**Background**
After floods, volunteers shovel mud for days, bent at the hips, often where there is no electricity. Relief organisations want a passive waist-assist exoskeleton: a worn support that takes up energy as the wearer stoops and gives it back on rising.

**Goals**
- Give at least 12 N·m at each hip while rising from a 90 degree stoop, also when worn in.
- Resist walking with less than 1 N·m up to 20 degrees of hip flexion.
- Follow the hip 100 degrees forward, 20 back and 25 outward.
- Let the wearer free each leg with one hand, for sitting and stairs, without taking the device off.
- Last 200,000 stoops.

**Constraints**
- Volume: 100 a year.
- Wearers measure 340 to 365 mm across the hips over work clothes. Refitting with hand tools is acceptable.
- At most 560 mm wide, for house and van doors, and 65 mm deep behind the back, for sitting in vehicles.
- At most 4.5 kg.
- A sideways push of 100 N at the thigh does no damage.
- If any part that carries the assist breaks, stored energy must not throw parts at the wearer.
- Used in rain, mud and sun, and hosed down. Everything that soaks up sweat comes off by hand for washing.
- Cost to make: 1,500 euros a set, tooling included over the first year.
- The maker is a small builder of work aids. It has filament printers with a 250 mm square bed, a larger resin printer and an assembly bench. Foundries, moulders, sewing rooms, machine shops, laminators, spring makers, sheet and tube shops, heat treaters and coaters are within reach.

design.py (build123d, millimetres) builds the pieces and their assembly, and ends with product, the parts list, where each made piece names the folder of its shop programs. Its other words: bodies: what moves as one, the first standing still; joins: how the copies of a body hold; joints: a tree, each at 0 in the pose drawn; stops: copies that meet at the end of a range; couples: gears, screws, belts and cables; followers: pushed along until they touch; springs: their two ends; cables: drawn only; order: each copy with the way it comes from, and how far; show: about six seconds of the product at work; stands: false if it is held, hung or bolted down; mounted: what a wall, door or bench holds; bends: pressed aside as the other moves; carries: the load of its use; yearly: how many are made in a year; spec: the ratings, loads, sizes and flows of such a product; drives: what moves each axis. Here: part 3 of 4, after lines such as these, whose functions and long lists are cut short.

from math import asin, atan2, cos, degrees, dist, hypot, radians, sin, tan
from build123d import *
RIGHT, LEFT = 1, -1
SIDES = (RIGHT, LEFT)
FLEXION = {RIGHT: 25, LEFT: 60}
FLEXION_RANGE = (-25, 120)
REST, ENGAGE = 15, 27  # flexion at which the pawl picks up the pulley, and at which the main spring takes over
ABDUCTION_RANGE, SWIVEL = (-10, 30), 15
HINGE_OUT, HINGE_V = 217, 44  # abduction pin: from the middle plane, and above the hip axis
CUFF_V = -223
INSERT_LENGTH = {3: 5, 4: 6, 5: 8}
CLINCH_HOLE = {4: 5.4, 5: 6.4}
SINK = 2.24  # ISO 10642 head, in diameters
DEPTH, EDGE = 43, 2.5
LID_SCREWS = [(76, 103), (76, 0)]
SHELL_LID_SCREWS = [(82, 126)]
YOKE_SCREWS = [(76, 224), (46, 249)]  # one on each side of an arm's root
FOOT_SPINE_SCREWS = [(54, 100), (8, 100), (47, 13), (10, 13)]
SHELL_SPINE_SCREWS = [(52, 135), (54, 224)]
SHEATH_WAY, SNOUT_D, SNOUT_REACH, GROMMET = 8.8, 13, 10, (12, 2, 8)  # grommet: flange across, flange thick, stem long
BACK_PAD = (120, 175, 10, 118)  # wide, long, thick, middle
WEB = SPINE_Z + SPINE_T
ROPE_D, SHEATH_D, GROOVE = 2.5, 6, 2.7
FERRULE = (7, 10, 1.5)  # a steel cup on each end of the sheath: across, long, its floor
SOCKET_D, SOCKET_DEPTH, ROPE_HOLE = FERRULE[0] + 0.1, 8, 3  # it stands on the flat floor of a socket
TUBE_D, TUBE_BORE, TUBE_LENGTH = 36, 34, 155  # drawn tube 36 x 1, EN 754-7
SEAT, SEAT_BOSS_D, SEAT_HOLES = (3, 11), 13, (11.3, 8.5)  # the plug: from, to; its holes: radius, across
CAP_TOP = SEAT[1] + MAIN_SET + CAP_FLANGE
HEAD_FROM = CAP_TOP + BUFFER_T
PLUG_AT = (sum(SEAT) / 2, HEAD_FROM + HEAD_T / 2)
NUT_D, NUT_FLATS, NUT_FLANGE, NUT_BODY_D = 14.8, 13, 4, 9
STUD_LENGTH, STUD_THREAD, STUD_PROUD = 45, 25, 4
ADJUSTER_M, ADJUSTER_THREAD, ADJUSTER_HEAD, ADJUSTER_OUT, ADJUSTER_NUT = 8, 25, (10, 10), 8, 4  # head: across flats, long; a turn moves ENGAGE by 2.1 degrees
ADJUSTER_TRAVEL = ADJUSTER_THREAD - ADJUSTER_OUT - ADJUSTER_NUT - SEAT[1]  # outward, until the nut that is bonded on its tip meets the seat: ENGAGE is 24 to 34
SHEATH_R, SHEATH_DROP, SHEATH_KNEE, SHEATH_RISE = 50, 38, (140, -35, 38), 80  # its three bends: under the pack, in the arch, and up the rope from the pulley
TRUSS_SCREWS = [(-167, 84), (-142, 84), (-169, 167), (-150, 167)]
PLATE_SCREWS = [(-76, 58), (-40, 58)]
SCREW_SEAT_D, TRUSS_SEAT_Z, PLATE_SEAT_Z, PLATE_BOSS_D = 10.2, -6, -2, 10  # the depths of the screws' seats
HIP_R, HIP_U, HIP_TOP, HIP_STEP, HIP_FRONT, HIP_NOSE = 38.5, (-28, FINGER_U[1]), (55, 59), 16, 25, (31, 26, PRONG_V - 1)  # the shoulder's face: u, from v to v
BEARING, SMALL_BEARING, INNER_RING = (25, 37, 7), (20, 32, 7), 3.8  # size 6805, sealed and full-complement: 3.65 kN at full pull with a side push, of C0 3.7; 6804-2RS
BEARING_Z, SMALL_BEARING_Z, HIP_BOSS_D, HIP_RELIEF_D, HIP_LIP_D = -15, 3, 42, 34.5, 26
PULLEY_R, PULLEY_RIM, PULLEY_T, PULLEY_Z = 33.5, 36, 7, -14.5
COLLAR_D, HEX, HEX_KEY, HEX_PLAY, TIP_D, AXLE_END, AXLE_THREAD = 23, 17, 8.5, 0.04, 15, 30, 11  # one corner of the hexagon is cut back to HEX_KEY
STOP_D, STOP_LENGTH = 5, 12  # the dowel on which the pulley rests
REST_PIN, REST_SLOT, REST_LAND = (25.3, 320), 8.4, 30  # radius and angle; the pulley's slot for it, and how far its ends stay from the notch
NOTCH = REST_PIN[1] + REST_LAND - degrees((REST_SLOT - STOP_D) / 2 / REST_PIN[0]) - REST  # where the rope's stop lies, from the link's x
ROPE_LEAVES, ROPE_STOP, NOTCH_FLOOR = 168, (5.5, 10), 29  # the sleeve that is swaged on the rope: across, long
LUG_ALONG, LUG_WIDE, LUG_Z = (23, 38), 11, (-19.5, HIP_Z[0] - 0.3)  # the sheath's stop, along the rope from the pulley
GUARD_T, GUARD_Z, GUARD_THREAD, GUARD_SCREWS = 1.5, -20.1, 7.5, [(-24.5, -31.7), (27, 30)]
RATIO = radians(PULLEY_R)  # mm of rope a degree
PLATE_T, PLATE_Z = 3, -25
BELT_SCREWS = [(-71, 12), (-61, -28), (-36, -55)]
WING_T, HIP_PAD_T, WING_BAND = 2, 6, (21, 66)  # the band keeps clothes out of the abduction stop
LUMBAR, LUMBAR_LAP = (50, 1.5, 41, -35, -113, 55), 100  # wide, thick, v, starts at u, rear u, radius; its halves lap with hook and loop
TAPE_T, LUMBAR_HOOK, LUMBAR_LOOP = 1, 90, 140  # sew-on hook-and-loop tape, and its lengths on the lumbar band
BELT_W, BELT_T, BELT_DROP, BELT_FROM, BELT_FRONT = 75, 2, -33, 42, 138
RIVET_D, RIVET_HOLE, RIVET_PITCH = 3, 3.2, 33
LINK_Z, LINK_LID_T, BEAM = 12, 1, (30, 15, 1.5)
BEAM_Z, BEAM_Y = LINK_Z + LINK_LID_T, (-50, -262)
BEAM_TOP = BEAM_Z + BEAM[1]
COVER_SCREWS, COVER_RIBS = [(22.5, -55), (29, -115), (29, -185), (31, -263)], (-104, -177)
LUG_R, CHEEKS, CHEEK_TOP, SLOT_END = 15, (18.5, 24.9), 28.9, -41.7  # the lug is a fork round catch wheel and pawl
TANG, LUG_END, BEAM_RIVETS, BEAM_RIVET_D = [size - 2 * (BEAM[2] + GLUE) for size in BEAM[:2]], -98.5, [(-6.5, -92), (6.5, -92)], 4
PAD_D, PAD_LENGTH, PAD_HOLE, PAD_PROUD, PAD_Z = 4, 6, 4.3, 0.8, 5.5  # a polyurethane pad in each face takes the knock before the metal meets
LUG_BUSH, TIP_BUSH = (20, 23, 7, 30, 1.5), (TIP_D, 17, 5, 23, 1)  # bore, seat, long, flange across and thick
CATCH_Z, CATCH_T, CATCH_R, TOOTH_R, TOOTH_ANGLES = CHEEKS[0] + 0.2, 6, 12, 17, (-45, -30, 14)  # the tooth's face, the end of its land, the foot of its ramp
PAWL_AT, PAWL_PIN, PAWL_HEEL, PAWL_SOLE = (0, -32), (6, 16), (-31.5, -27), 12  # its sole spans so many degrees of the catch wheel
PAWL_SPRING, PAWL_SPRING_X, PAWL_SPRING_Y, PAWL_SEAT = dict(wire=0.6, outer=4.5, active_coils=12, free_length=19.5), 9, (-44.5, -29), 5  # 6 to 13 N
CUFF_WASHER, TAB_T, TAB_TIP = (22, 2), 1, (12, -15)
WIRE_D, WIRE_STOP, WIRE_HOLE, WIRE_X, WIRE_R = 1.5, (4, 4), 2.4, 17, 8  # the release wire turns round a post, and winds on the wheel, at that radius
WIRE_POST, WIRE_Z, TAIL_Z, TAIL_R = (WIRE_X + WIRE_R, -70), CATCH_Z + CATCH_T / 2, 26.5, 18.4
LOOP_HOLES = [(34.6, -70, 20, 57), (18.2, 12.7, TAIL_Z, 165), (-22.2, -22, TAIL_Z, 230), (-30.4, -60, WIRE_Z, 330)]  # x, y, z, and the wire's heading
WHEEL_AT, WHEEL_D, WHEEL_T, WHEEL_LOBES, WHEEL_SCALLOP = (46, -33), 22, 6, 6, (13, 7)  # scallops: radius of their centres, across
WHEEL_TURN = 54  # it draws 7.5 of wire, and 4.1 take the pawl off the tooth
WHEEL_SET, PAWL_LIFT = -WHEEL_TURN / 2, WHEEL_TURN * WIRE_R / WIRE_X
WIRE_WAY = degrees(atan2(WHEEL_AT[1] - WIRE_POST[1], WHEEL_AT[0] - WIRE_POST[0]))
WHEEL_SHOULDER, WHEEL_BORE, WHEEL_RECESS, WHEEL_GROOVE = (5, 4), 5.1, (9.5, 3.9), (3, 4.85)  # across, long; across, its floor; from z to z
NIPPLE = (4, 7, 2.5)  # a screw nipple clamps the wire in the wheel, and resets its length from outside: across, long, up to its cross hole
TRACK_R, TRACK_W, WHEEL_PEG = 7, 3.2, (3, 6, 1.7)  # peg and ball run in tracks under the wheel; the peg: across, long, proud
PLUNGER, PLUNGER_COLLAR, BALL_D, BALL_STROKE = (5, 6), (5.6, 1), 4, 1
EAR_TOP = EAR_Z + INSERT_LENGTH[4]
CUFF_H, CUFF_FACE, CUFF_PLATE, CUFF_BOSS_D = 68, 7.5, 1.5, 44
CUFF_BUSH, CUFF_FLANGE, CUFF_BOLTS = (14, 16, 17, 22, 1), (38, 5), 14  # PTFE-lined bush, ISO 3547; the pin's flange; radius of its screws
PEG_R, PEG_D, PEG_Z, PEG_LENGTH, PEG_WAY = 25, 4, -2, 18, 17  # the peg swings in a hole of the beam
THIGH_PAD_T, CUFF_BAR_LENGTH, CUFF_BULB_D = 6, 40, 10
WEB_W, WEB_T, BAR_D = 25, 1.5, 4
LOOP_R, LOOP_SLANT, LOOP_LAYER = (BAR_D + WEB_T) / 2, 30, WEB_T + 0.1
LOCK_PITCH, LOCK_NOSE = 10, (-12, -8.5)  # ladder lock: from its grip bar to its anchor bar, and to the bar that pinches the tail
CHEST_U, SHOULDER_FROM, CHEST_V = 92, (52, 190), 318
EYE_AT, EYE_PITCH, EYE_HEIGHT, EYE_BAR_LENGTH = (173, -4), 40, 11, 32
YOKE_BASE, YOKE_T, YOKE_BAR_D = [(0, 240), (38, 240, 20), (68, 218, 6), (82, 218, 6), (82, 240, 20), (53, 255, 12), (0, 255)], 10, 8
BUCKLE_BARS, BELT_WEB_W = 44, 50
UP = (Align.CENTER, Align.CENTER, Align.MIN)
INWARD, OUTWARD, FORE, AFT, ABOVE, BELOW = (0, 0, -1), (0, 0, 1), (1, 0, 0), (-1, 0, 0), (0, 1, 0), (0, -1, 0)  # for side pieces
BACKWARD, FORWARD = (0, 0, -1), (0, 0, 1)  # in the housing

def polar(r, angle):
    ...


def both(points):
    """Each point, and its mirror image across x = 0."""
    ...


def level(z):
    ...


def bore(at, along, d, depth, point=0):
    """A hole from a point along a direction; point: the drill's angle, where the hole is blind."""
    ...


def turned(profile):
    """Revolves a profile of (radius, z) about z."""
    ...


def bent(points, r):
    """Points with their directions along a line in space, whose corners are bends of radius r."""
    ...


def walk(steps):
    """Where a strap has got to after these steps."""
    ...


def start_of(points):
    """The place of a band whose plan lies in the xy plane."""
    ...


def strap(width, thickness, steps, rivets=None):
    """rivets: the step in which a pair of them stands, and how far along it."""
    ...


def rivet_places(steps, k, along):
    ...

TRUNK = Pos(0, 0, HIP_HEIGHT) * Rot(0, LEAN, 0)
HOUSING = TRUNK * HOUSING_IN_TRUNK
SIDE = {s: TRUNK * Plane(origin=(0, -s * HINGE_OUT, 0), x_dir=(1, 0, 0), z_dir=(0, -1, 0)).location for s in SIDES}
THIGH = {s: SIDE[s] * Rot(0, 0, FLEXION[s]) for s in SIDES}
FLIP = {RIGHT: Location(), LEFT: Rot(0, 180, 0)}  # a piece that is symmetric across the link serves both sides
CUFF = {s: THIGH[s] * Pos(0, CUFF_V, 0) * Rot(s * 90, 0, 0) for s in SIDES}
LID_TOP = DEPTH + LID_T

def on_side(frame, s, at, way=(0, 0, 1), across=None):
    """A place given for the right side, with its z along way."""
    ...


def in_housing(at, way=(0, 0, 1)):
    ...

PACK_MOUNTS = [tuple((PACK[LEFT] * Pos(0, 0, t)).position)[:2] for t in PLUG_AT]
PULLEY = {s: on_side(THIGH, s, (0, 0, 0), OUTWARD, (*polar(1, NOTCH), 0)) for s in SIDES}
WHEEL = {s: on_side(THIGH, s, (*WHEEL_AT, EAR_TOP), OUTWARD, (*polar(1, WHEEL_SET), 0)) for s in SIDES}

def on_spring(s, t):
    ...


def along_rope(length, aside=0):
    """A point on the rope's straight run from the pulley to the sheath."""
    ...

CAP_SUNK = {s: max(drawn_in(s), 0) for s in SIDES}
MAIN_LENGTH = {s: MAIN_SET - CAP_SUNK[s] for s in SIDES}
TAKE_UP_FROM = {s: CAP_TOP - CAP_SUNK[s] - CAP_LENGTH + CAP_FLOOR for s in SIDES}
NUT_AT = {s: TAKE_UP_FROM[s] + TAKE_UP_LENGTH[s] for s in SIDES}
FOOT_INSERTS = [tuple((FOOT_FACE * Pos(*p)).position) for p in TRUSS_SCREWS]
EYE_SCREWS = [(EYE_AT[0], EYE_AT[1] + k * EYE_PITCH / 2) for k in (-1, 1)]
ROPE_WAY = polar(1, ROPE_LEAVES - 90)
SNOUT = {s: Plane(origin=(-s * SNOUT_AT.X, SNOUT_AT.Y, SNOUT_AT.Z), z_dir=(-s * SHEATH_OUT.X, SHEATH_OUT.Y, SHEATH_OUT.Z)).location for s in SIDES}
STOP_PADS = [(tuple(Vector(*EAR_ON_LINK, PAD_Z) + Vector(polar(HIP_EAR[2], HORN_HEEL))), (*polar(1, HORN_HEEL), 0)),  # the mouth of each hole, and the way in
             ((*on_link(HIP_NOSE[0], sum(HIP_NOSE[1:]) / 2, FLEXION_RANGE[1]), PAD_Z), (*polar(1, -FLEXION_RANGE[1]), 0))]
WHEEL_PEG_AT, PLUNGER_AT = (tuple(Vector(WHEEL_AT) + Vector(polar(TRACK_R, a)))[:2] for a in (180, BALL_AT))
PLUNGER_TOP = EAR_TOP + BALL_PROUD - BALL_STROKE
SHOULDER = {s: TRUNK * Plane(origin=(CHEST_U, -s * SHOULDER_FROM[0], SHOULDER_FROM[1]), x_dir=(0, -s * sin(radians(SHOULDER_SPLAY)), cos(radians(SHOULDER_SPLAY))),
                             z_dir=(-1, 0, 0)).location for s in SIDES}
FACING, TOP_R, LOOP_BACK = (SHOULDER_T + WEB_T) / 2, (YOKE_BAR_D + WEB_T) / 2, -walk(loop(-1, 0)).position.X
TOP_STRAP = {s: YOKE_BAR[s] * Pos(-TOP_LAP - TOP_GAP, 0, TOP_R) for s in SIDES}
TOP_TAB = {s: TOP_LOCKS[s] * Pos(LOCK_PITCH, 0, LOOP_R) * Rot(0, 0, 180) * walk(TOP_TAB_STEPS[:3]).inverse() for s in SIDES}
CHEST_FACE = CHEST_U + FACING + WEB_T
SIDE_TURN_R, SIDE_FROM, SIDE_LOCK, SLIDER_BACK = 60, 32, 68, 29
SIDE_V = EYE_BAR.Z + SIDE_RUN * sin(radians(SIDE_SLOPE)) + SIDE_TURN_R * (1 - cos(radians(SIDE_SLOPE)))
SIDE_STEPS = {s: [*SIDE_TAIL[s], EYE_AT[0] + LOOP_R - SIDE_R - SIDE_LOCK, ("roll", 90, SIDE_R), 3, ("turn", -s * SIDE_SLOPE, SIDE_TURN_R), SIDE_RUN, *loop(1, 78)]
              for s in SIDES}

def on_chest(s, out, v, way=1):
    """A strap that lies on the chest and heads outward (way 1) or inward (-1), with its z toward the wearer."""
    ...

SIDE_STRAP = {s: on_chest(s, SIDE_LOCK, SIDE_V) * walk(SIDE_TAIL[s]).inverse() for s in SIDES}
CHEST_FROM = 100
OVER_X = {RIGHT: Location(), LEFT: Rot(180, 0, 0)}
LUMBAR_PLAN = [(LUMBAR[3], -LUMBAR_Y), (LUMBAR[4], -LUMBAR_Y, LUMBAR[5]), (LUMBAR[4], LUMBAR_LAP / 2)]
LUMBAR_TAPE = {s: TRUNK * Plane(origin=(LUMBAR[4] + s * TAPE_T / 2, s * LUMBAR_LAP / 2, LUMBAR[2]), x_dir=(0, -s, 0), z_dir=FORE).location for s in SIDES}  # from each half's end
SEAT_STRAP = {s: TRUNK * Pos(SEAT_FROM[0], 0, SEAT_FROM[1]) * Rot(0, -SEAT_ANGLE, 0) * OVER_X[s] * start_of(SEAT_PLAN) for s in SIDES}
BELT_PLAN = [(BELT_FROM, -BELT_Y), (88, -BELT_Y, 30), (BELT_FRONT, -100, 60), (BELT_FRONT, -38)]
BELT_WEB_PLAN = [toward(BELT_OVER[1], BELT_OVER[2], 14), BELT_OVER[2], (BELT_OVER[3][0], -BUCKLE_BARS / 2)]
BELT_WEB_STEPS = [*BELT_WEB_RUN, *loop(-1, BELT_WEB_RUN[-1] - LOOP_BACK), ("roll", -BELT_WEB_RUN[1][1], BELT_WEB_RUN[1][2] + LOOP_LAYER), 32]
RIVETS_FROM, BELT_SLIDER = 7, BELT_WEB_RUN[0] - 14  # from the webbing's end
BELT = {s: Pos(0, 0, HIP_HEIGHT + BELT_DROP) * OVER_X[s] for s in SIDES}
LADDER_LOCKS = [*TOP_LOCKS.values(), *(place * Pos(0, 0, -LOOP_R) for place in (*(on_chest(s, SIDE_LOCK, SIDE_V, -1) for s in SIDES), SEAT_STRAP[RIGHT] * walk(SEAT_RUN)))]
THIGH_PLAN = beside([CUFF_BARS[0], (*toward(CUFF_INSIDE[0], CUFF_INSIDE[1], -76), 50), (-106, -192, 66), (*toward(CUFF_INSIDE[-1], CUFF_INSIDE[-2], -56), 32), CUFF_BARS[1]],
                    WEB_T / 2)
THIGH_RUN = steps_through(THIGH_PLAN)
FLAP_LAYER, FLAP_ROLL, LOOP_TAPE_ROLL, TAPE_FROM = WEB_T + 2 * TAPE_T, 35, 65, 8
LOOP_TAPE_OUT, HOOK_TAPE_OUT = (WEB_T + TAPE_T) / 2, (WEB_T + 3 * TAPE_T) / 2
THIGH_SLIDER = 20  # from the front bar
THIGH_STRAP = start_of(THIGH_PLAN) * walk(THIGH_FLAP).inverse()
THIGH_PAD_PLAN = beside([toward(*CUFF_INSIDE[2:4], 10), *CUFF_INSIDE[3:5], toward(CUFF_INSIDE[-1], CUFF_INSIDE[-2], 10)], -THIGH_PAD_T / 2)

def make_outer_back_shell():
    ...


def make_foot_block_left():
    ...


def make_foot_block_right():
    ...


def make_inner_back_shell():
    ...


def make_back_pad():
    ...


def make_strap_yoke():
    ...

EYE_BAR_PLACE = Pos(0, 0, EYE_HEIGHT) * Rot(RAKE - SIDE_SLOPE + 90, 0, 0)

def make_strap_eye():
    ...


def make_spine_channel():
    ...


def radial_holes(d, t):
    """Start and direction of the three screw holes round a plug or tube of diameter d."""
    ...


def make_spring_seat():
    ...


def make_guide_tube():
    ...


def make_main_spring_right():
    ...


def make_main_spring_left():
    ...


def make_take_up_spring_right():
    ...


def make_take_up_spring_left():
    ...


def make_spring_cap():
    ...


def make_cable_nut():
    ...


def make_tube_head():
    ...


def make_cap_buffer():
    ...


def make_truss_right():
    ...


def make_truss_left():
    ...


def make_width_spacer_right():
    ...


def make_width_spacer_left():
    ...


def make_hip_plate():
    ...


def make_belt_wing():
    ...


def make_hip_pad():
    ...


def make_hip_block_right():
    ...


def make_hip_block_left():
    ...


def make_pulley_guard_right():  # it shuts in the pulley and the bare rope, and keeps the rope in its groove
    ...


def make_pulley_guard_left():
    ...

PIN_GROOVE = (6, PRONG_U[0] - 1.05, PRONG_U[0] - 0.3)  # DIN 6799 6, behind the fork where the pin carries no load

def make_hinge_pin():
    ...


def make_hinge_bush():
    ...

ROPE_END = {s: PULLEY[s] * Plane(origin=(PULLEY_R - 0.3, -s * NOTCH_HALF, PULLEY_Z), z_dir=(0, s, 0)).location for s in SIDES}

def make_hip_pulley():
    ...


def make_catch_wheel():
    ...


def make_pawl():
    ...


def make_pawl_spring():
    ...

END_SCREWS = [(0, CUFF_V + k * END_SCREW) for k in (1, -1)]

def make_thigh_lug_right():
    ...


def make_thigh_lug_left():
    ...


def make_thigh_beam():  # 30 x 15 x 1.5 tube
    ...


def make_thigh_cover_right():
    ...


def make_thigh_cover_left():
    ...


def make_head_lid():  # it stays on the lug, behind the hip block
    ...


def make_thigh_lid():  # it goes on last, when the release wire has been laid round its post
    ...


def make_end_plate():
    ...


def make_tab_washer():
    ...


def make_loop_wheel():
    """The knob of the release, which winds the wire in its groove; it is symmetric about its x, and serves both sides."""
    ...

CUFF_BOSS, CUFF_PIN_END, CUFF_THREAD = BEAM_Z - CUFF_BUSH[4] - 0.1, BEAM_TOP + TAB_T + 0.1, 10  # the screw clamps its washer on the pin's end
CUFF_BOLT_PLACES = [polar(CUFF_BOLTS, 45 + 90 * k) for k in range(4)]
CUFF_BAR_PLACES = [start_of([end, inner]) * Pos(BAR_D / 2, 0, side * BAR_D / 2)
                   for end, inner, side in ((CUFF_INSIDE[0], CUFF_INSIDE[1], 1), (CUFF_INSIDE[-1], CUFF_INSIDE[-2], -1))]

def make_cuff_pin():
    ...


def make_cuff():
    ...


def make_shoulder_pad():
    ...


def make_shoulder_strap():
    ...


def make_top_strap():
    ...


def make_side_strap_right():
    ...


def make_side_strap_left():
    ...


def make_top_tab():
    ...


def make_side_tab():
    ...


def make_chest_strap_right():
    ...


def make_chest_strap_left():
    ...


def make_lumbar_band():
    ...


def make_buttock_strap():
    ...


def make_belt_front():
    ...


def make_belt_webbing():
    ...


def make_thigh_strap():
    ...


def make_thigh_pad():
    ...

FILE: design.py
# ================================================================ bought parts
def make_button_screw(m, length):  # ISO 7380
    head, high = min(1.9 * m, 10.5), 0.55 * m
    with BuildPart() as screw:
        turned([(0, -length), (0.38 * m, -length), (m / 2, 0.12 * m - length), (m / 2, 0), (head / 2, 0), (head / 2, 0.15 * high), (0.44 * head, 0.42 * high),
                (0.33 * head, 0.75 * high), (0.2 * head, high), (0, high)])
        with BuildSketch(level(high)):
            RegularPolygon({3: 2, 4: 2.5, 5: 3, 6: 4}[m] / 2, 6, major_radius=False)
        extrude(amount=-0.33 * m, mode=Mode.SUBTRACT)
    return screw.part


def make_sunk_screw(m, length):  # ISO 10642
    with BuildPart() as screw:
        turned([(0, -length), (0.4 * m, -length), (m / 2, 0.1 * m - length), (m / 2, (1 - SINK) * m / 2), (SINK * m / 2, 0), (0, 0)])
        with BuildSketch():
            RegularPolygon(0.31 * m, 6, major_radius=False)
        extrude(amount=-0.44 * m, mode=Mode.SUBTRACT)
    return screw.part


def make_round(*lands, hole=0):
    """A plain round part from (diameter, z from, z to)."""
    with BuildPart() as part:
        for d, low, high in lands:
            with Locations((0, 0, low)):
                Cylinder(d / 2, high - low, align=UP)
        if hole:
            Hole(hole / 2)
    return part.part


def make_nut(m, flats, high):
    with BuildPart() as nut:
        with BuildSketch():
            RegularPolygon(flats / 2, 6, major_radius=False)
            Circle(m / 2, mode=Mode.SUBTRACT)
        extrude(amount=high)
    return nut.part


def make_e_clip(groove, outside, thickness):  # DIN 6799
    with BuildPart() as clip:
        with BuildSketch():
            Circle(outside / 2)
            Circle(groove / 2, mode=Mode.SUBTRACT)
            Rectangle(outside, 0.87 * groove, align=(Align.MIN, Align.CENTER), mode=Mode.SUBTRACT)
        extrude(amount=thickness)
    return clip.part


def make_buckle(width):
    """Side-release buckle, shut; a bar for the webbing at each end."""
    length = BUCKLE_BARS + 14
    with BuildPart() as buckle:
        with BuildSketch():
            RectangleRounded(length, width + 9, 4)
            with Locations((0, width / 2 + 12), (0, -width / 2 - 12)):
                Circle(10, mode=Mode.SUBTRACT)
        extrude(amount=BAR_D / 2 + WEB_T, both=True)
        with Locations(*both([(BUCKLE_BARS / 2 + 3, 0)])):
            Box(15, width + 1, 10, mode=Mode.SUBTRACT)
        with Locations(*both([(BUCKLE_BARS / 2, 0)])):
            Cylinder(BAR_D / 2, width + 2, rotation=(90, 0, 0))
        with Locations((0, 0, 3)):
            Box(BUCKLE_BARS - 14, width, 2, align=UP)
    return buckle.part


def make_tape(out, roll):
    """Hook or loop tape on the thigh strap's rear run, so far outside its middle."""
    return strap(WEB_W, TAPE_T, [THIGH_RUN[0] - TAPE_FROM, ("roll", roll, THIGH_RUN[1][2] + out)])


def make_slider(width, under=2):
    """Three-bar slider, which grips both layers of a loop."""
    layers = LOOP_LAYER + WEB_T
    with BuildPart() as slider:
        with BuildSketch(level(-layers / 2 - 2)):
            RectangleRounded(20, width + 7, 3)
        extrude(amount=layers + 2 + under)
        with Locations(*both([(4.5, 0)])):
            Box(5, width + 1, 12, mode=Mode.SUBTRACT)
        Box(22, width + 1, layers, mode=Mode.SUBTRACT)
    return slider.part


def make_ladder_lock():
    """The strap comes along x and turns round the grip bar; its tail leaves under the nose, which pinches it."""
    with BuildPart() as lock:
        with BuildSketch(level(-3)):
            with Locations((1, 0)):
                RectangleRounded(2 * (1 - LOCK_NOSE[0]), WEB_W + 7, 2)
            Rectangle(40, WEB_W + 1, mode=Mode.SUBTRACT)
        extrude(amount=5.5)
        with Locations((sum(LOCK_NOSE) / 2, 0, -3)):
            Box(LOCK_NOSE[1] - LOCK_NOSE[0], WEB_W + 2, 3 + LOOP_R - LOOP_LAYER - WEB_T / 2, align=UP)
        with Locations((0, 0), (LOCK_PITCH, 0)):
            Cylinder(BAR_D / 2, WEB_W + 2, rotation=(90, 0, 0))
    return lock.part


def make_flanged_bush(hole, seat, long, flange, thick):
    return make_round((seat, thick - long, 0), (flange, 0, thick), hole=hole)


def make_rope_adjuster():
    flats, long = ADJUSTER_HEAD
    with BuildPart() as adjuster:
        with BuildSketch():
            RegularPolygon(flats / 2, 6, major_radius=False)
        extrude(amount=-long)
        Cylinder(ADJUSTER_M / 2, ADJUSTER_THREAD, align=UP)
        Hole(ROPE_HOLE / 2)
        bore((0, 0, -long), (0, 0, 1), SOCKET_D, SOCKET_DEPTH)
    return adjuster.part


def make_ferrule():
    d, long, floor = FERRULE
    with BuildPart() as ferrule:
        add(make_round((d, 0, long), hole=ROPE_HOLE))
        bore((0, 0, long), (0, 0, -1), SHEATH_D, long - floor)
    return ferrule.part


def make_nipple():
    """Screw nipple with its set screw, about its cross hole."""
    d, long, foot = NIPPLE
    with BuildPart() as nipple:
        add(make_round((d, -foot, long - foot)))
        bore((0, d / 2, 0), BELOW, WIRE_D, d)
        with BuildSketch(level(long - foot)):
            RegularPolygon(1.5 / 2, 6, major_radius=False)
        extrude(amount=-1.5, mode=Mode.SUBTRACT)
    return nipple.part


def make_plunger():
    """The sleeve of the ball plunger, with the lip that keeps its ball in; its spring isn't drawn."""
    with BuildPart() as sleeve:
        add(make_round((PLUNGER[0], -PLUNGER[1], 0), (PLUNGER_COLLAR[0], -PLUNGER_COLLAR[1], 0)))
        with Locations((0, 0, BALL_STROKE - BALL_D / 2)):
            Sphere(BALL_D / 2 + 0.02, mode=Mode.SUBTRACT)
        bore((0, 0, BALL_STROKE - BALL_D / 2), (0, 0, -1), BALL_D + 0.1, BALL_D / 2 + BALL_STROKE)
    return sleeve.part


def make_plunger_ball():
    with BuildPart() as ball:
        with Locations((0, 0, BALL_STROKE - BALL_D / 2)):
            Sphere(BALL_D / 2)
    return ball.part


def make_rivet(d, grip):  # DIN 660, as set
    with BuildPart() as rivet:
        turned([(0, -grip - 0.6 * d), (0.87 * d, -grip - 0.6 * d, 0.6 * d), (0.87 * d, -grip), (d / 2, -grip), (d / 2, 0), (0.87 * d, 0), (0.87 * d, 0.6 * d, 0.6 * d), (0, 0.6 * d)])
    return rivet.part


def make_shoulder_screw():
    d, long = WHEEL_SHOULDER
    with BuildPart() as screw:
        add(make_round((4, -5, 0), (d, 0, long), (9, long, long + 3)))
        with BuildSketch(level(long + 3)):
            RegularPolygon(3 / 2, 6, major_radius=False)
        extrude(amount=-2, mode=Mode.SUBTRACT)
    return screw.part


LOOP_ENDS = [(LOOP_HOLES[0][:3], LOOP_HOLES[0][3] + 180, 9), (LOOP_HOLES[3][:3], LOOP_HOLES[3][3], 4.5)]  # hole, the way in, how far
WIRE_STOPS = {s: [on_side(THIGH, s, (WIRE_X, PAWL_HEEL[1], WIRE_Z), ABOVE), on_side(THIGH, s, (WIRE_STOP[1] / 2, TAIL_R, TAIL_Z), AFT),
                  *(on_side(THIGH, s, at, (*polar(1, a), 0)) * Pos(0, 0, far) for at, a, far in LOOP_ENDS)]
              for s in SIDES}  # the release wire's, on the pawl; the guard loop's, in the link's head and at both ends
NIPPLES = {s: WHEEL[s] * Pos(WIRE_R, 0, sum(WHEEL_GROOVE) / 2) for s in SIDES}
FERRULES = {s: [on_spring(s, SOCKET_DEPTH - ADJUSTER_OUT - ADJUSTER_HEAD[1]) * Rot(180, 0, 0),
                on_side(SIDE, s, (*along_rope(LUG_ALONG[1] - SOCKET_DEPTH), PULLEY_Z), (*ROPE_WAY, 0))] for s in SIDES}  # in the adjuster, in the hip block


if __name__ == "__main__":
    insert = {m: make_round((m + 1, -length, 0), hole=m) for m, length in INSERT_LENGTH.items()}
    clinch = {m: make_round((CLINCH_HOLE[m], -0.9, 0), (d, 0, 2), hole=m) for m, d in ((4, 7.9), (5, 8.7))}
    button = {size: make_button_screw(*size) for size in [(3, 5), (3, 6), (4, 6), (4, 8), (4, 10), (4, 20), (5, 10), (5, 25), (6, 10)]}
    sunk = {size: make_sunk_screw(*size) for size in [(3, 16), (4, 10), (4, 14)]}
    inner_ring, small_inner_ring = (make_round((d + INNER_RING, 0, wide), hole=d) for d, _, wide in (BEARING, SMALL_BEARING))
    outer_ring, small_outer_ring = (make_round((outside, 0, wide), hole=d + INNER_RING + 0.6) for d, outside, wide in (BEARING, SMALL_BEARING))

    seat, tube, cap, nut, head, buffer = make_spring_seat(), make_guide_tube(), make_spring_cap(), make_cable_nut(), make_tube_head(), make_cap_buffer()
    stud, lock_nut, rope_stop = make_round((5, -STUD_LENGTH, 0)), make_nut(5, 8, 2.5), make_round((ROPE_STOP[0], 0, ROPE_STOP[1]), hole=ROPE_D)
    adjuster, adjuster_nut, ferrule = make_rope_adjuster(), make_nut(ADJUSTER_M, 13, ADJUSTER_NUT), make_ferrule()
    eye, end_screw = make_strap_eye(), make_round((2.9, -6.5, 0), (5.5, 0, 2.4))
    eye_bar, cuff_bar, peg = (make_round((BAR_D, 0, length)) for length in (EYE_BAR_LENGTH, CUFF_BAR_LENGTH, PEG_LENGTH))
    hip_plate, wing, hip_pad = make_hip_plate(), make_belt_wing(), make_hip_pad()
    hinge_pin, bush, hinge_clip = make_hinge_pin(), make_hinge_bush(), make_e_clip(6, 12, 0.7)
    pulley, catch_wheel, pawl, pawl_spring, pawl_pin = make_hip_pulley(), make_catch_wheel(), make_pawl(), make_pawl_spring(), make_round((PAWL_PIN[0], 0, PAWL_PIN[1]))
    rest_pin, stop_pad, beam_rivet = make_round((STOP_D, 0, STOP_LENGTH)), make_round((PAD_D, 0, PAD_LENGTH)), make_rivet(BEAM_RIVET_D, BEAM[1])
    lug_bush, tip_bush, cuff_bush = (make_flanged_bush(*size) for size in (LUG_BUSH, TIP_BUSH, CUFF_BUSH))
    axle_washer, belt_washer = make_round((20, 0, 1.2), hole=5.3), make_round((7, 0, 0.5), hole=3.2)
    beam, lid, head_lid = make_thigh_beam(), make_thigh_lid(), make_head_lid()
    end_plate, tab_washer, cuff_pin, cuff = make_end_plate(), make_tab_washer(), make_cuff_pin(), make_cuff()
    cuff_washer, wire_stop = make_round((CUFF_WASHER[0], 0, CUFF_WASHER[1]), hole=6.6), make_round((WIRE_STOP[0], 0, WIRE_STOP[1]), hole=WIRE_D)
    wheel, wheel_screw, wheel_peg = make_loop_wheel(), make_shoulder_screw(), make_round((WHEEL_PEG[0], 0, WHEEL_PEG[1]))
    nipple, plunger, plunger_ball = make_nipple(), make_plunger(), make_plunger_ball()
    hook_tape, loop_tape, belt_slider = make_tape(HOOK_TAPE_OUT, FLAP_ROLL), make_tape(LOOP_TAPE_OUT, LOOP_TAPE_ROLL), make_slider(BELT_WEB_W, 0.8)
    shoulder_pad, shoulder_strap, top_strap, top_tab, side_tab = make_shoulder_pad(), make_shoulder_strap(), make_top_strap(), make_top_tab(), make_side_tab()
    belt_front, belt_webbing, thigh_strap, thigh_pad = make_belt_front(), make_belt_webbing(), make_thigh_strap(), make_thigh_pad()
    lumbar_band, buttock_strap, slider, ladder_lock = make_lumbar_band(), make_buttock_strap(), make_slider(WEB_W), make_ladder_lock()
    grommet = make_round((SHEATH_WAY + 0.08, -GROMMET[2], 0), (GROMMET[0], 0, GROMMET[1]), hole=SHEATH_D)
    rivet = make_rivet(RIVET_D, BELT_T + WEB_T)

    def flat_on(frame, s, z, thickness, at=(0, 0)):
        """A flat piece that serves both sides without being turned over."""
        return frame[s] * Pos(*at, s * (z + thickness / 2) - thickness / 2)

    TUBE_SCREWS = [Plane(origin=at, z_dir=-Vector(way)).location for t in PLUG_AT for at, way in radial_holes(TUBE_D, t)[1:]]
    assembly = Compound(children=[
        HOUSING * make_spine_channel(),  # Spine channel-1
        *[HOUSING * Pos(x, y, WEB) * clinch[4] for x, y in both(FOOT_SPINE_SCREWS + SHELL_SPINE_SCREWS)],  # Spine nut
        *[on_spring(s, 0) * tube for s in SIDES],  # Guide tube
        *[on_spring(s, 0) * seat for s in SIDES],  # Spring seat
        *[on_spring(s, -ADJUSTER_OUT) * adjuster for s in SIDES],  # Rope adjuster
        *[on_spring(s, -ADJUSTER_NUT) * adjuster_nut for s in SIDES],  # Adjuster nut
        *[on_spring(s, SEAT[1] + ADJUSTER_TRAVEL) * adjuster_nut for s in SIDES],  # Adjuster stop nut
        *[place * ferrule for s in SIDES for place in FERRULES[s]],  # Sheath ferrule
        on_spring(RIGHT, SEAT[1]) * make_main_spring_right(),  # Main spring right-1
        on_spring(LEFT, SEAT[1]) * make_main_spring_left(),  # Main spring left-1
        *[on_spring(s, CAP_TOP - CAP_SUNK[s]) * cap for s in SIDES],  # Spring cap
        on_spring(RIGHT, TAKE_UP_FROM[RIGHT]) * make_take_up_spring_right(),  # Take-up spring right-1
        on_spring(LEFT, TAKE_UP_FROM[LEFT]) * make_take_up_spring_left(),  # Take-up spring left-1
        *[on_spring(s, NUT_AT[s]) * nut for s in SIDES],  # Cable nut
        *[on_spring(s, NUT_AT[s] + NUT_FLANGE + STUD_PROUD) * stud for s in SIDES],  # Rope stud
        *[on_spring(s, NUT_AT[s] + NUT_FLANGE) * lock_nut for s in SIDES],  # Lock nut
        *[on_spring(s, CAP_TOP) * buffer for s in SIDES],  # Cap buffer
        *[on_spring(s, HEAD_FROM) * head for s in SIDES],  # Tube head
        *[on_spring(s, 0) * place * button[4, 6] for s in SIDES for place in TUBE_SCREWS],  # Tube screw
        HOUSING * make_foot_block_right(),  # Foot block right-1
        HOUSING * make_foot_block_left(),  # Foot block left-1
        *[HOUSING * SNOUT[s] * Pos(0, 0, SNOUT_REACH) * grommet for s in SIDES],  # Sheath grommet
        HOUSING * make_outer_back_shell(),  # Outer back shell-1
        *[in_housing((x, y, DEPTH)) * insert[4] for x, y in both(LID_SCREWS + EYE_SCREWS)],  # Foot insert
        *[in_housing((x, y, DEPTH)) * insert[4] for x, y in both(SHELL_LID_SCREWS + YOKE_SCREWS)],  # Shell insert
        *[in_housing((x, y, z), (x, 0, 0)) * insert[5] for x, y, z in both(FOOT_INSERTS)],  # Truss insert
        *[in_housing((x, y, 0), BACKWARD) * sunk[4, 10] for x, y in both(FOOT_SPINE_SCREWS + SHELL_SPINE_SCREWS)],  # Spine screw
        *[in_housing((x, y, 0), BACKWARD) * sunk[4, 14] for x, y in both(PACK_MOUNTS[:1])],  # Seat screw
        *[in_housing((x, y, 0), BACKWARD) * sunk[4, 14] for x, y in both(PACK_MOUNTS[1:])],  # Head screw
        HOUSING * Pos(0, 0, DEPTH) * make_inner_back_shell(),  # Inner back shell-1
        *[in_housing((x, y, LID_TOP)) * button[4, 8] for x, y in both(LID_SCREWS + SHELL_LID_SCREWS)],  # Lid screw
        HOUSING * make_strap_yoke(),  # Strap yoke-1
        *[in_housing((x, y, LID_TOP + YOKE_T)) * button[4, 20] for x, y in both(YOKE_SCREWS)],  # Yoke screw
        *[HOUSING * Pos(x, y, DEPTH) * eye for x, y in both([EYE_AT])],  # Strap eye
        *[HOUSING * Pos(x, y, DEPTH) * EYE_BAR_PLACE * Pos(0, 0, -EYE_BAR_LENGTH / 2) * eye_bar for x, y in both([EYE_AT])],  # Eye bar
        *[in_housing((x, y, DEPTH + 3)) * button[4, 10] for x, y in both(EYE_SCREWS)],  # Eye screw
        HOUSING * Pos(0, BACK_PAD[3], LID_TOP) * make_back_pad(),  # Back pad-1
        SIDE[RIGHT] * make_width_spacer_right(),  # Width spacer right-1
        SIDE[LEFT] * make_width_spacer_left(),  # Width spacer left-1
        SIDE[RIGHT] * make_truss_right(),  # Truss right-1
        SIDE[LEFT] * make_truss_left(),  # Truss left-1
        *[on_side(SIDE, s, (u, v, TRUSS_SEAT_Z)) * button[5, 25] for s in SIDES for u, v in TRUSS_SCREWS],  # Truss screw
        *[flat_on(SIDE, s, PLATE_Z, PLATE_T) * hip_plate for s in SIDES],  # Hip plate
        *[on_side(SIDE, s, (*p, PLATE_Z), INWARD) * clinch[5] for s in SIDES for p in PLATE_SCREWS],  # Plate nut
        *[on_side(SIDE, s, (*p, PLATE_SEAT_Z)) * button[5, 25] for s in SIDES for p in PLATE_SCREWS],  # Plate screw
        *[on_side(SIDE, s, (0, HINGE_V, 0), FORE) * hinge_pin for s in SIDES],  # Hinge pin
        *[on_side(SIDE, s, (PIN_GROOVE[1] + 0.03, HINGE_V, 0), FORE, INWARD) * hinge_clip for s in SIDES],  # Hinge clip
        SIDE[RIGHT] * make_hip_block_right(),  # Hip block right-1
        SIDE[LEFT] * make_hip_block_left(),  # Hip block left-1
        *[on_side(SIDE, s, (u, HINGE_V, 0), way) * bush for s in SIDES for u, way in zip(HIP_U, (AFT, FORE))],  # Hinge bush
        *[on_side(SIDE, s, (0, 0, BEARING_Z)) * outer_ring for s in SIDES],  # Bearing outer ring
        *[on_side(SIDE, s, (0, 0, BEARING_Z)) * inner_ring for s in SIDES],  # Bearing inner ring
        *[on_side(SIDE, s, (0, 0, SMALL_BEARING_Z)) * small_outer_ring for s in SIDES],  # Small bearing outer ring
        *[on_side(SIDE, s, (0, 0, SMALL_BEARING_Z)) * small_inner_ring for s in SIDES],  # Small bearing inner ring
        *[on_side(SIDE, s, (*polar(*REST_PIN), BEARING_Z)) * rest_pin for s in SIDES],  # Rest pin
        *[PULLEY[s] * pulley for s in SIDES],  # Hip pulley
        *[ROPE_END[s] * rope_stop for s in SIDES],  # Rope stop
        SIDE[RIGHT] * make_pulley_guard_right(),  # Pulley guard right-1
        SIDE[LEFT] * make_pulley_guard_left(),  # Pulley guard left-1
        *[on_side(SIDE, s, (*p, GUARD_Z), INWARD) * sunk[3, 16] for s in SIDES for p in GUARD_SCREWS],  # Guard screw
        *[flat_on(THIGH, s, CATCH_Z, CATCH_T) * catch_wheel for s in SIDES],  # Catch wheel
        *[on_side(THIGH, s, (0, 0, AXLE_END)) * axle_washer for s in SIDES],  # Axle washer
        *[on_side(THIGH, s, (0, 0, AXLE_END + 1.2)) * button[5, 10] for s in SIDES],  # Axle screw
        THIGH[RIGHT] * make_thigh_lug_right(),  # Thigh lug right-1
        THIGH[LEFT] * make_thigh_lug_left(),  # Thigh lug left-1
        *[on_side(THIGH, s, (0, 0, BEAM_Z), INWARD) * lug_bush for s in SIDES],  # Lug bush
        *[on_side(THIGH, s, (0, 0, CHEEK_TOP)) * tip_bush for s in SIDES],  # Tip bush
        *[on_side(THIGH, s, at, way) * Pos(0, 0, -PAD_PROUD) * stop_pad for s in SIDES for at, way in STOP_PADS],  # Stop pad
        *[on_side(THIGH, s, (*PAWL_AT, BEAM_Z)) * pawl_pin for s in SIDES],  # Pawl pin
        *[flat_on(THIGH, s, CATCH_Z, CATCH_T) * pawl for s in SIDES],  # Pawl
        *[on_side(THIGH, s, (PAWL_SPRING_X, PAWL_SPRING_Y[0], WIRE_Z), ABOVE) * pawl_spring for s in SIDES],  # Pawl spring
        *[THIGH[s] * FLIP[s] * beam for s in SIDES],  # Thigh beam
        *[on_side(THIGH, s, (*p, BEAM_TOP)) * beam_rivet for s in SIDES for p in BEAM_RIVETS],  # Beam rivet
        *[flat_on(THIGH, s, LINK_Z, LINK_LID_T) * head_lid for s in SIDES],  # Head lid
        THIGH[RIGHT] * make_thigh_cover_right(),  # Thigh cover right-1
        THIGH[LEFT] * make_thigh_cover_left(),  # Thigh cover left-1
        *[on_side(THIGH, s, (*WHEEL_AT, EAR_TOP)) * insert[4] for s in SIDES],  # Wheel insert
        *[on_side(THIGH, s, (*p, BEAM_Z), INWARD) * insert[3] for s in SIDES for p in both(COVER_SCREWS)],  # Cover insert
        *[THIGH[s] * FLIP[s] * lid for s in SIDES],  # Thigh lid
        *[on_side(THIGH, s, (*p, LINK_Z), INWARD) * button[3, 6] for s in SIDES for p in both(COVER_SCREWS)],  # Cover screw
        *[flat_on(THIGH, s, BEAM_TOP, 2, (0, CUFF_V)) * end_plate for s in SIDES],  # End plate
        *[on_side(THIGH, s, (*p, BEAM_TOP + 2)) * end_screw for s in SIDES for p in END_SCREWS],  # End screw
        *[flat_on(THIGH, s, BEAM_TOP, TAB_T, (0, CUFF_V)) * tab_washer for s in SIDES],  # Tab washer
        *[WHEEL[s] * wheel for s in SIDES],  # Loop wheel
        *[on_side(THIGH, s, (*WHEEL_PEG_AT, EAR_TOP + WHEEL_PEG[2]), INWARD) * wheel_peg for s in SIDES],  # Wheel peg
        *[on_side(THIGH, s, (*PLUNGER_AT, PLUNGER_TOP)) * plunger for s in SIDES],  # Detent plunger
        *[on_side(THIGH, s, (*PLUNGER_AT, PLUNGER_TOP)) * plunger_ball for s in SIDES],  # Detent ball
        *[NIPPLES[s] * nipple for s in SIDES],  # Wire nipple
        *[WHEEL[s] * wheel_screw for s in SIDES],  # Wheel screw
        *[place * wire_stop for s in SIDES for place in WIRE_STOPS[s]],  # Wire stop
        *[on_side(THIGH, s, (0, CUFF_V, BEAM_Z), INWARD) * cuff_bush for s in SIDES],  # Cuff bush
        *[THIGH[s] * Pos(0, CUFF_V) * FLIP[s] * cuff_pin for s in SIDES],  # Cuff pin
        *[CUFF[s] * cuff for s in SIDES],  # Cuff
        *[on_side(THIGH, s, (x, CUFF_V + y, CUFF_PLATE), INWARD) * sunk[4, 10] for s in SIDES for x, y in CUFF_BOLT_PLACES],  # Flange screw
        *[on_side(THIGH, s, (0, CUFF_V, CUFF_PIN_END)) * cuff_washer for s in SIDES],  # Cuff washer
        *[on_side(THIGH, s, (0, CUFF_V, CUFF_PIN_END + CUFF_WASHER[1])) * button[6, 10] for s in SIDES],  # Cuff screw
        *[on_side(THIGH, s, (0, CUFF_V - PEG_R, PEG_Z)) * peg for s in SIDES],  # Cuff peg
        *[CUFF[s] * Pos(place.position) * Pos(0, 0, -CUFF_BAR_LENGTH / 2) * cuff_bar for s in SIDES for place in CUFF_BAR_PLACES],  # Cuff bar
        *[CUFF[s] * start_of(THIGH_PAD_PLAN) * thigh_pad for s in SIDES],  # Thigh pad
        *[CUFF[s] * THIGH_STRAP * thigh_strap for s in SIDES],  # Thigh strap
        *[CUFF[s] * start_of(THIGH_PLAN) * walk(THIGH_RUN) * Pos(-THIGH_SLIDER, 0, -LOOP_LAYER / 2) * slider for s in SIDES],  # Thigh slider
        *[CUFF[s] * start_of(THIGH_PLAN) * Pos(TAPE_FROM, 0, -LOOP_TAPE_OUT) * loop_tape for s in SIDES],  # Thigh loop tape
        *[CUFF[s] * start_of(THIGH_PLAN) * Pos(TAPE_FROM, 0, -HOOK_TAPE_OUT) * hook_tape for s in SIDES],  # Thigh hook tape
        *[flat_on(SIDE, s, PLATE_Z - WING_T, WING_T) * wing for s in SIDES],  # Belt wing
        *[on_side(SIDE, s, (*p, PLATE_Z - WING_T), INWARD) * belt_washer for s in SIDES for p in BELT_SCREWS],  # Belt washer
        *[on_side(SIDE, s, (*p, PLATE_Z - WING_T - 0.5), INWARD) * button[3, 5] for s in SIDES for p in BELT_SCREWS],  # Belt screw
        *[flat_on(SIDE, s, PLATE_Z - WING_T - HIP_PAD_T, HIP_PAD_T) * hip_pad for s in SIDES],  # Hip pad
        *[TRUNK * Pos(s * (LUMBAR[1] / 2 + TAPE_T), 0, LUMBAR[2]) * OVER_X[s] * start_of(LUMBAR_PLAN) * lumbar_band for s in SIDES],  # Lumbar band
        LUMBAR_TAPE[RIGHT] * strap(LUMBAR[0], TAPE_T, [LUMBAR_LOOP]),  # Lumbar loop tape-1
        LUMBAR_TAPE[LEFT] * strap(LUMBAR[0], TAPE_T, [LUMBAR_HOOK]),  # Lumbar hook tape-1
        *[SEAT_STRAP[s] * buttock_strap for s in SIDES],  # Buttock strap
        *[BELT[s] * start_of(BELT_PLAN) * belt_front for s in SIDES],  # Belt front
        *[BELT[s] * start_of(BELT_WEB_PLAN) * belt_webbing for s in SIDES],  # Belt webbing
        *[BELT[s] * start_of(BELT_WEB_PLAN) * Pos(BELT_SLIDER, 0, -LOOP_LAYER / 2) * belt_slider for s in SIDES],  # Belt slider
        *[BELT[s] * start_of(BELT_WEB_PLAN) * place * Pos(0, 0, WEB_T / 2 + BELT_T) * rivet for s in SIDES for place in rivet_places(BELT_WEB_STEPS, 0, RIVETS_FROM)],  # Belt rivet
        BELT[RIGHT] * Pos(BELT_WEB_PLAN[-1][0] + LOOP_R, 0) * Rot(0, 90, 0) * Rot(0, 0, 90) * make_buckle(BELT_WEB_W),  # Belt buckle-1
        *[SHOULDER[s] * shoulder_pad for s in SIDES],  # Shoulder pad
        *[SHOULDER[s] * Pos(0, 0, -FACING) * shoulder_strap for s in SIDES],  # Shoulder strap
        *[TOP_STRAP[s] * top_strap for s in SIDES],  # Top strap
        *[TOP_TAB[s] * top_tab for s in SIDES],  # Top tab
        *[place * ladder_lock for place in LADDER_LOCKS],  # Ladder lock
        SIDE_STRAP[RIGHT] * make_side_strap_right(),  # Side strap right-1
        SIDE_STRAP[LEFT] * make_side_strap_left(),  # Side strap left-1
        *[on_chest(s, SIDE_FROM, SIDE_V) * side_tab for s in SIDES],  # Side tab
        *[SIDE_STRAP[s] * walk(SIDE_STEPS[s][:-4]) * Pos(-SLIDER_BACK, 0, LOOP_LAYER / 2) * slider for s in SIDES],  # Side slider
        on_chest(RIGHT, CHEST_FROM, CHEST_V, -1) * make_chest_strap_right(),  # Chest strap right-1
        on_chest(LEFT, CHEST_FROM, CHEST_V, -1) * make_chest_strap_left(),  # Chest strap left-1
        TRUNK * Pos(CHEST_FACE + LOOP_R, 0, CHEST_V) * Rot(0, 90, 0) * Rot(0, 0, 90) * make_buckle(WEB_W),  # Chest buckle-1
    ])


# ================================================================ the product
HAND = {RIGHT: "right", LEFT: "left"}
COVER_FIXINGS = len(both(COVER_SCREWS))
CREAM, CREAM_PAINT, BLACK, CLOTH = "#f2e4c4 plastic", "#f2e4c4 paint", "black plastic", "black fabric"


def some(name, count, first=1):
    return [f"{name}-{k}" for k in range(first, first + count)]


def each(s, name, count=1):
    """The copies of a piece on one side; the right side's come first."""
    return some(name, count, 1 + count * (s == LEFT))


def one(s, name):
    return each(s, name)[0]


def handed(s, name):
    return f"{name} {HAND[s]}-1"


def point(frame, *at):
    return [round(v, 3) for v in (frame * Pos(*at)).position]


def heading(frame, way):
    return [round(v, 6) for v in ((frame * Pos(*way)).position - frame.position).normalized()]


def side_point(frame, s, x, y, z):
    return point(frame[s], x, y, s * z)


def side_way(frame, s, way):
    return heading(frame[s], (way[0], way[1], s * way[2]))


def made(name, material, finish, **more):
    return name, {"folder": name.lower().replace(" ", "_").replace("-", "_"), "material": material, "finish": finish, **more}


def female(d, pitch, start, end):
    return {"male": False, "d": d, "pitch": pitch, "from": list(start), "to": list(end)}


def male(d, pitch, end):
    return {"male": True, "d": d, "pitch": pitch, "from": [0, 0, 0], "to": [0, 0, end]}


def put(names, way, travel):
    return {"put": [names] if isinstance(names, str) else names, "from": way, "travel": travel}


def threaded(names):
    return {"put": [names] if isinstance(names, str) else names, "in_place": "threaded"}


def group(name, steps, way, travel):
    return [{"group": name, "steps": steps}, put("@" + name, way, travel)]


def rope_ways(s):
    """Points of the rope, with its direction at each: in the spring pack, in the sheath, and on the pulley."""
    h, side = HAND[s], lambda length: Vector(side_point(SIDE, s, *along_rope(length), PULLEY_Z))
    inside = [[f"cable nut {h}", point(on_spring(s, NUT_AT[s] + NUT_FLANGE + STUD_PROUD - STUD_LENGTH), 0, 0, 0), heading(on_spring(s, 0), (0, 0, -1))]]
    top, bottom = ((place * Pos(0, 0, FERRULE[2])).position for place in FERRULES[s])
    corners = [top, on_spring(s, -SHEATH_DROP).position, in_housing((-s * SHEATH_KNEE[0], *SHEATH_KNEE[1:])).position, side(SHEATH_RISE), bottom]
    sheath = [[body, point(Pos(at), 0, 0, 0), heading(Location(), way)] for body, (at, way) in zip(["frame"] * 6 + [f"hip {h}"] * 2, bent(corners, SHEATH_R))]
    wrap = [[f"hip {h}", side_point(SIDE, s, *polar(PULLEY_R, a), PULLEY_Z), side_way(SIDE, s, (*polar(1, a + 90), 0))] for a in range(ROPE_LEAVES, round(NOTCH) - 20, 40)]
    wrap += [[f"pulley {h}", point(ROPE_END[s], 0, 0, z), heading(ROPE_END[s], (0, 0, 1))] for z in (0, ROPE_STOP[1])]
    return inside, sheath, wrap


def release_ways(s):
    """The release wire from the pawl to the wheel's nipple; its free tail, tucked into the link's head; and the loop that guards the wheel, a wire of its own."""
    h, (_, _, front, rear) = HAND[s], WIRE_STOPS[s]
    link = lambda *rows, lift=0, body="thigh": [[f"{body} {h}", side_point(THIGH, s, x, y, z + lift), side_way(THIGH, s, (*polar(1, a), 0))] for x, y, z, a in rows]
    round_post = lambda a, z: (WIRE_POST[0] + polar(WIRE_R, a)[0], WIRE_POST[1] + polar(WIRE_R, a)[1], z, a + 90)
    end = lambda stop, way: [[f"thigh {h}", point(stop, 0, 0, WIRE_STOP[1]), heading(stop, (0, 0, way))]]
    pawl = link(*((WIRE_X, y, WIRE_Z, -90) for y in (PAWL_HEEL[1] + WIRE_STOP[1], PAWL_HEEL[0])), body="pawl")
    post = link(round_post(180, TAIL_Z - 2), round_post(255, TAIL_Z - 1), round_post(270 + WIRE_WAY, TAIL_Z))
    nipple = [[f"wheel {h}", point(NIPPLES[s], 0, k * s * NIPPLE[0] / 2, 0), heading(WHEEL[s], (0, s, 0))] for k in (-1, 1)]
    tail = link((46, 1, TAIL_Z + 2, 140)) + link(LOOP_HOLES[1], (8, 15.5, TAIL_Z, 165), lift=WIRE_D / 2)
    guard = link(LOOP_HOLES[0], (67, -18, 24, 90), (48, 6, 25, 160)) + link(LOOP_HOLES[1], lift=-WIRE_D / 2)
    guard += link(*((k * WIRE_STOP[1] / 2, TAIL_R, TAIL_Z, 180) for k in (1, -1)), (-TAIL_R, 0, TAIL_Z, 270), LOOP_HOLES[2], (-36, -48, 23, 270), LOOP_HOLES[3])
    return pawl + post + nipple, nipple[1:] + tail, end(front, -1) + guard + end(rear, 1)


def cables(s):
    inside, sheath, wrap = rope_ways(s)
    return [{"d": ROPE_D, "finish": "stainless steel", "through": inside + sheath + wrap},
            {"d": SHEATH_D, "finish": BLACK, "through": sheath},
            *({"d": WIRE_D, "finish": "stainless steel", "through": leg} for leg in release_ways(s))]

def bodies(s):
    copies = lambda count, *names: [c for name in names for c in each(s, name, count)]
    on_pawl, *in_link = each(s, "Wire stop", 4)
    return {f"hip {HAND[s]}": [handed(s, "Hip block"), handed(s, "Pulley guard"), *copies(1, "Bearing outer ring", "Small bearing outer ring", "Rest pin"),
                               *copies(2, "Hinge bush", "Guard screw"), each(s, "Sheath ferrule", 2)[1]],
            f"pulley {HAND[s]}": copies(1, "Hip pulley", "Bearing inner ring", "Small bearing inner ring", "Rope stop", "Catch wheel", "Axle washer", "Axle screw"),
            f"thigh {HAND[s]}": [handed(s, "Thigh lug"), *copies(1, "Lug bush", "Tip bush", "Pawl pin", "Thigh beam", "Head lid", "Thigh lid", "End plate", "Tab washer"),
                                 *copies(1, "Cuff bush", "Wheel screw", "Wheel peg", "Detent plunger", "Wheel insert", "Pawl spring"), handed(s, "Thigh cover"),
                                 *copies(COVER_FIXINGS, "Cover insert", "Cover screw"), *copies(2, "Beam rivet", "Stop pad", "End screw"), *in_link],
            f"pawl {HAND[s]}": [one(s, "Pawl"), on_pawl],
            f"wheel {HAND[s]}": copies(1, "Loop wheel", "Wire nipple"),
            f"ball {HAND[s]}": [one(s, "Detent ball")],
            f"cuff {HAND[s]}": [*copies(1, "Cuff", "Cuff pin", "Cuff washer", "Cuff screw", "Cuff peg", "Thigh pad", "Thigh strap", "Thigh slider", "Thigh hook tape", "Thigh loop tape"),
                                *copies(2, "Cuff bar"), *copies(4, "Flange screw")],
            f"cable nut {HAND[s]}": copies(1, "Cable nut", "Rope stud", "Lock nut"),
            f"spring cap {HAND[s]}": [one(s, "Spring cap")]}


def joints(s):
    h, down, across = HAND[s], heading(on_spring(s, 0), (0, 0, -1)), [0, -1, 0]
    winding = [REST - FLEXION[s], FLEXION_RANGE[1] - FLEXION[s]]
    return [{"name": f"abduction {h}", "type": "hinge", "on": "frame", "moves": f"hip {h}", "at": point(SIDE[s], 0, HINGE_V, 0), "axis": heading(TRUNK, (-s, 0, 0)),
             "range": list(ABDUCTION_RANGE), "holds_by": "load"},
            {"name": f"flexion {h}", "type": "hinge", "on": f"hip {h}", "moves": f"thigh {h}", "at": point(SIDE[s], 0, 0, 0), "axis": across,
             "range": [a - FLEXION[s] for a in FLEXION_RANGE], "holds_by": "load"},
            {"name": f"swivel {h}", "type": "hinge", "on": f"thigh {h}", "moves": f"cuff {h}", "at": side_point(THIGH, s, 0, CUFF_V, WIRE_Z), "axis": across,
             "range": [-SWIVEL, SWIVEL], "holds_by": "load"},
            {"name": f"release {h}", "type": "hinge", "on": f"thigh {h}", "moves": f"wheel {h}", "at": point(WHEEL[s], 0, 0, 0), "axis": across, "range": [0, WHEEL_TURN],
             "after": {f"flexion {h}": -FLEXION[s]}, "holds_by": [one(s, "Detent ball"), one(s, "Loop wheel")]},
            {"name": f"detent {h}", "type": "slide", "on": f"thigh {h}", "moves": f"ball {h}", "at": side_point(THIGH, s, *PLUNGER_AT, PLUNGER_TOP), "axis": [0, -s, 0],
             "range": [-BALL_STROKE, 0]},
            {"name": f"pawl {h}", "type": "hinge", "on": f"thigh {h}", "moves": f"pawl {h}", "at": side_point(THIGH, s, *PAWL_AT, WIRE_Z), "axis": across,
             "range": [-PAWL_LIFT, 0]},
            {"name": f"pulley {h}", "type": "hinge", "on": f"hip {h}", "moves": f"pulley {h}", "at": point(SIDE[s], 0, 0, 0), "axis": across, "range": winding},
            {"name": f"rope {h}", "type": "slide", "on": "frame", "moves": f"cable nut {h}", "at": point(on_spring(s, NUT_AT[s]), 0, 0, 0), "axis": down,
             "range": [a * RATIO for a in winding]},
            {"name": f"spring {h}", "type": "slide", "on": "frame", "moves": f"spring cap {h}", "at": point(on_spring(s, CAP_TOP - CAP_SUNK[s]), 0, 0, 0), "axis": down,
             "range": [-CAP_SUNK[s], (FLEXION_RANGE[1] - ENGAGE) * RATIO - CAP_SUNK[s]]}]


def stops(s):
    h = HAND[s]
    return [*({"joint": f"abduction {h}", "at": a, "between": [handed(s, "Hip block"), handed(s, "Truss")]} for a in ABDUCTION_RANGE),
            *({"joint": f"flexion {h}", "at": a - FLEXION[s], "between": [handed(s, "Thigh lug"), handed(s, "Hip block")]} for a in FLEXION_RANGE),
            *({"joint": f"swivel {h}", "at": a, "between": [one(s, "Cuff peg"), one(s, "Thigh beam")]} for a in (-SWIVEL, SWIVEL)),
            *({"joint": f"release {h}", "at": a, "between": [one(s, "Loop wheel"), one(s, "Wheel peg")]} for a in (0, WHEEL_TURN)),
            {"joint": f"pulley {h}", "at": REST - FLEXION[s], "between": [one(s, "Hip pulley"), one(s, "Rest pin")]},
            {"joint": f"spring {h}", "at": -CAP_SUNK[s], "between": [one(s, "Spring cap"), one(s, "Cap buffer")]}]


def springs(s):
    h, at = HAND[s], lambda t: point(on_spring(s, t), 0, 0, 0)
    floor, heel = (side_point(THIGH, s, PAWL_SPRING_X, y, WIRE_Z) for y in PAWL_SPRING_Y)
    return [{"copy": handed(s, "Main spring"), "from": ["frame", at(SEAT[1])], "to": [f"spring cap {h}", at(SEAT[1] + MAIN_LENGTH[s])]},
            {"copy": handed(s, "Take-up spring"), "from": [f"spring cap {h}", at(TAKE_UP_FROM[s])], "to": [f"cable nut {h}", at(NUT_AT[s])]},
            {"copy": one(s, "Pawl spring"), "from": [f"thigh {h}", floor], "to": [f"pawl {h}", heel]}]


def joins(s):
    foot, hip, cover, side_strap, chest_strap = (handed(s, name) for name in ("Foot block", "Hip block", "Thigh cover", "Side strap", "Chest strap"))
    lug, beam, shoulder = handed(s, "Thigh lug"), one(s, "Thigh beam"), one(s, "Shoulder strap")
    pressed = [("Spine nut", 6, "Spine channel-1"), ("Sheath grommet", 1, foot), ("Plate nut", 2, one(s, "Hip plate")), ("Hinge bush", 2, hip), ("Bearing outer ring", 1, hip),
               ("Small bearing outer ring", 1, hip), ("Rest pin", 1, hip), ("Lug bush", 1, lug), ("Tip bush", 1, lug), ("Pawl pin", 1, lug), ("Cuff bush", 1, beam)]
    pressed += [("Foot insert", 4, foot), ("Truss insert", 4, foot), ("Shell insert", 3, "Outer back shell-1")]
    # Resin doesn't melt, so the cover's knurled inserts are bonded with epoxy
    glued = [("Cover insert", COVER_FIXINGS, cover), ("Wheel insert", 1, cover), ("Wheel peg", 1, cover), ("Detent plunger", 1, cover), ("Eye bar", 1, one(s, "Strap eye")),
             ("Thigh beam", 1, lug), ("Head lid", 1, lug), ("Stop pad", 2, lug), ("Cap buffer", 1, one(s, "Tube head")), ("Adjuster stop nut", 1, one(s, "Rope adjuster")),
             ("Bearing inner ring", 1, one(s, "Hip pulley")),
             *((name, count, one(s, "Cuff")) for name, count in (("Thigh pad", 1), ("Cuff peg", 1), ("Cuff bar", 2)))]
    # Lumbar band and buttock strap are stitched through the hip pad to the belt wing, which takes their pull
    sewn = [(one(s, "Hip pad"), one(s, "Belt wing")), (one(s, "Lumbar band"), one(s, "Hip pad")), (one(s, "Buttock strap"), one(s, "Hip pad")),
            (one(s, "Belt front"), one(s, "Belt wing")), (one(s, "Belt webbing"), one(s, "Belt front")),
            *((name, shoulder) for name in (one(s, "Shoulder pad"), one(s, "Top strap"), one(s, "Top tab"), one(s, "Side tab"), chest_strap))]
    # Each buckle and ladder lock hangs in a loop that is sewn shut
    top_lock, side_lock = (f"Ladder lock-{k + (s == LEFT)}" for k in (1, 3))
    chest, seat = (chest_strap, "Chest buckle-1"), (one(s, "Buttock strap"), "Ladder lock-5")
    sewn += [(one(s, "Top tab"), top_lock), (one(s, "Side tab"), side_lock), chest if s == RIGHT else seat]
    # The slider that keeps the belt's tail is sewn in under the webbing
    sewn += [(one(s, "Belt webbing"), one(s, "Belt slider"))]
    # Each hook or loop tape is box-stitched to its webbing
    sewn += [(one(s, "Thigh strap"), one(s, f"Thigh {side} tape")) for side in ("hook", "loop")]
    sewn += [(one(s, "Lumbar band"), "Lumbar loop tape-1" if s == RIGHT else "Lumbar hook tape-1")]
    reeved = [(one(s, "Top strap"), top_lock), (side_strap, side_lock), (side_strap, one(s, "Side slider")), seat if s == RIGHT else chest]
    # The thigh strap is wound round both bars: held by its slider in front, and by its tapes behind
    reeved += [(one(s, "Thigh strap"), part) for part in (*each(s, "Cuff bar", 2), one(s, "Thigh slider"))]
    return [*([c, host, how] for how, rows in (("press", pressed), ("glue", glued)) for name, count, host in rows for c in each(s, name, count)),
            *([*pair, how] for how, pairs in (("sew", sewn), ("tie", reeved)) for pair in pairs), [one(s, "Hinge clip"), one(s, "Hinge pin"), "snap"]]


FRONT, REAR, OVER, UNDER = heading(HOUSING, FORWARD), heading(HOUSING, BACKWARD), heading(HOUSING, ABOVE), heading(SIDE[RIGHT], BELOW)
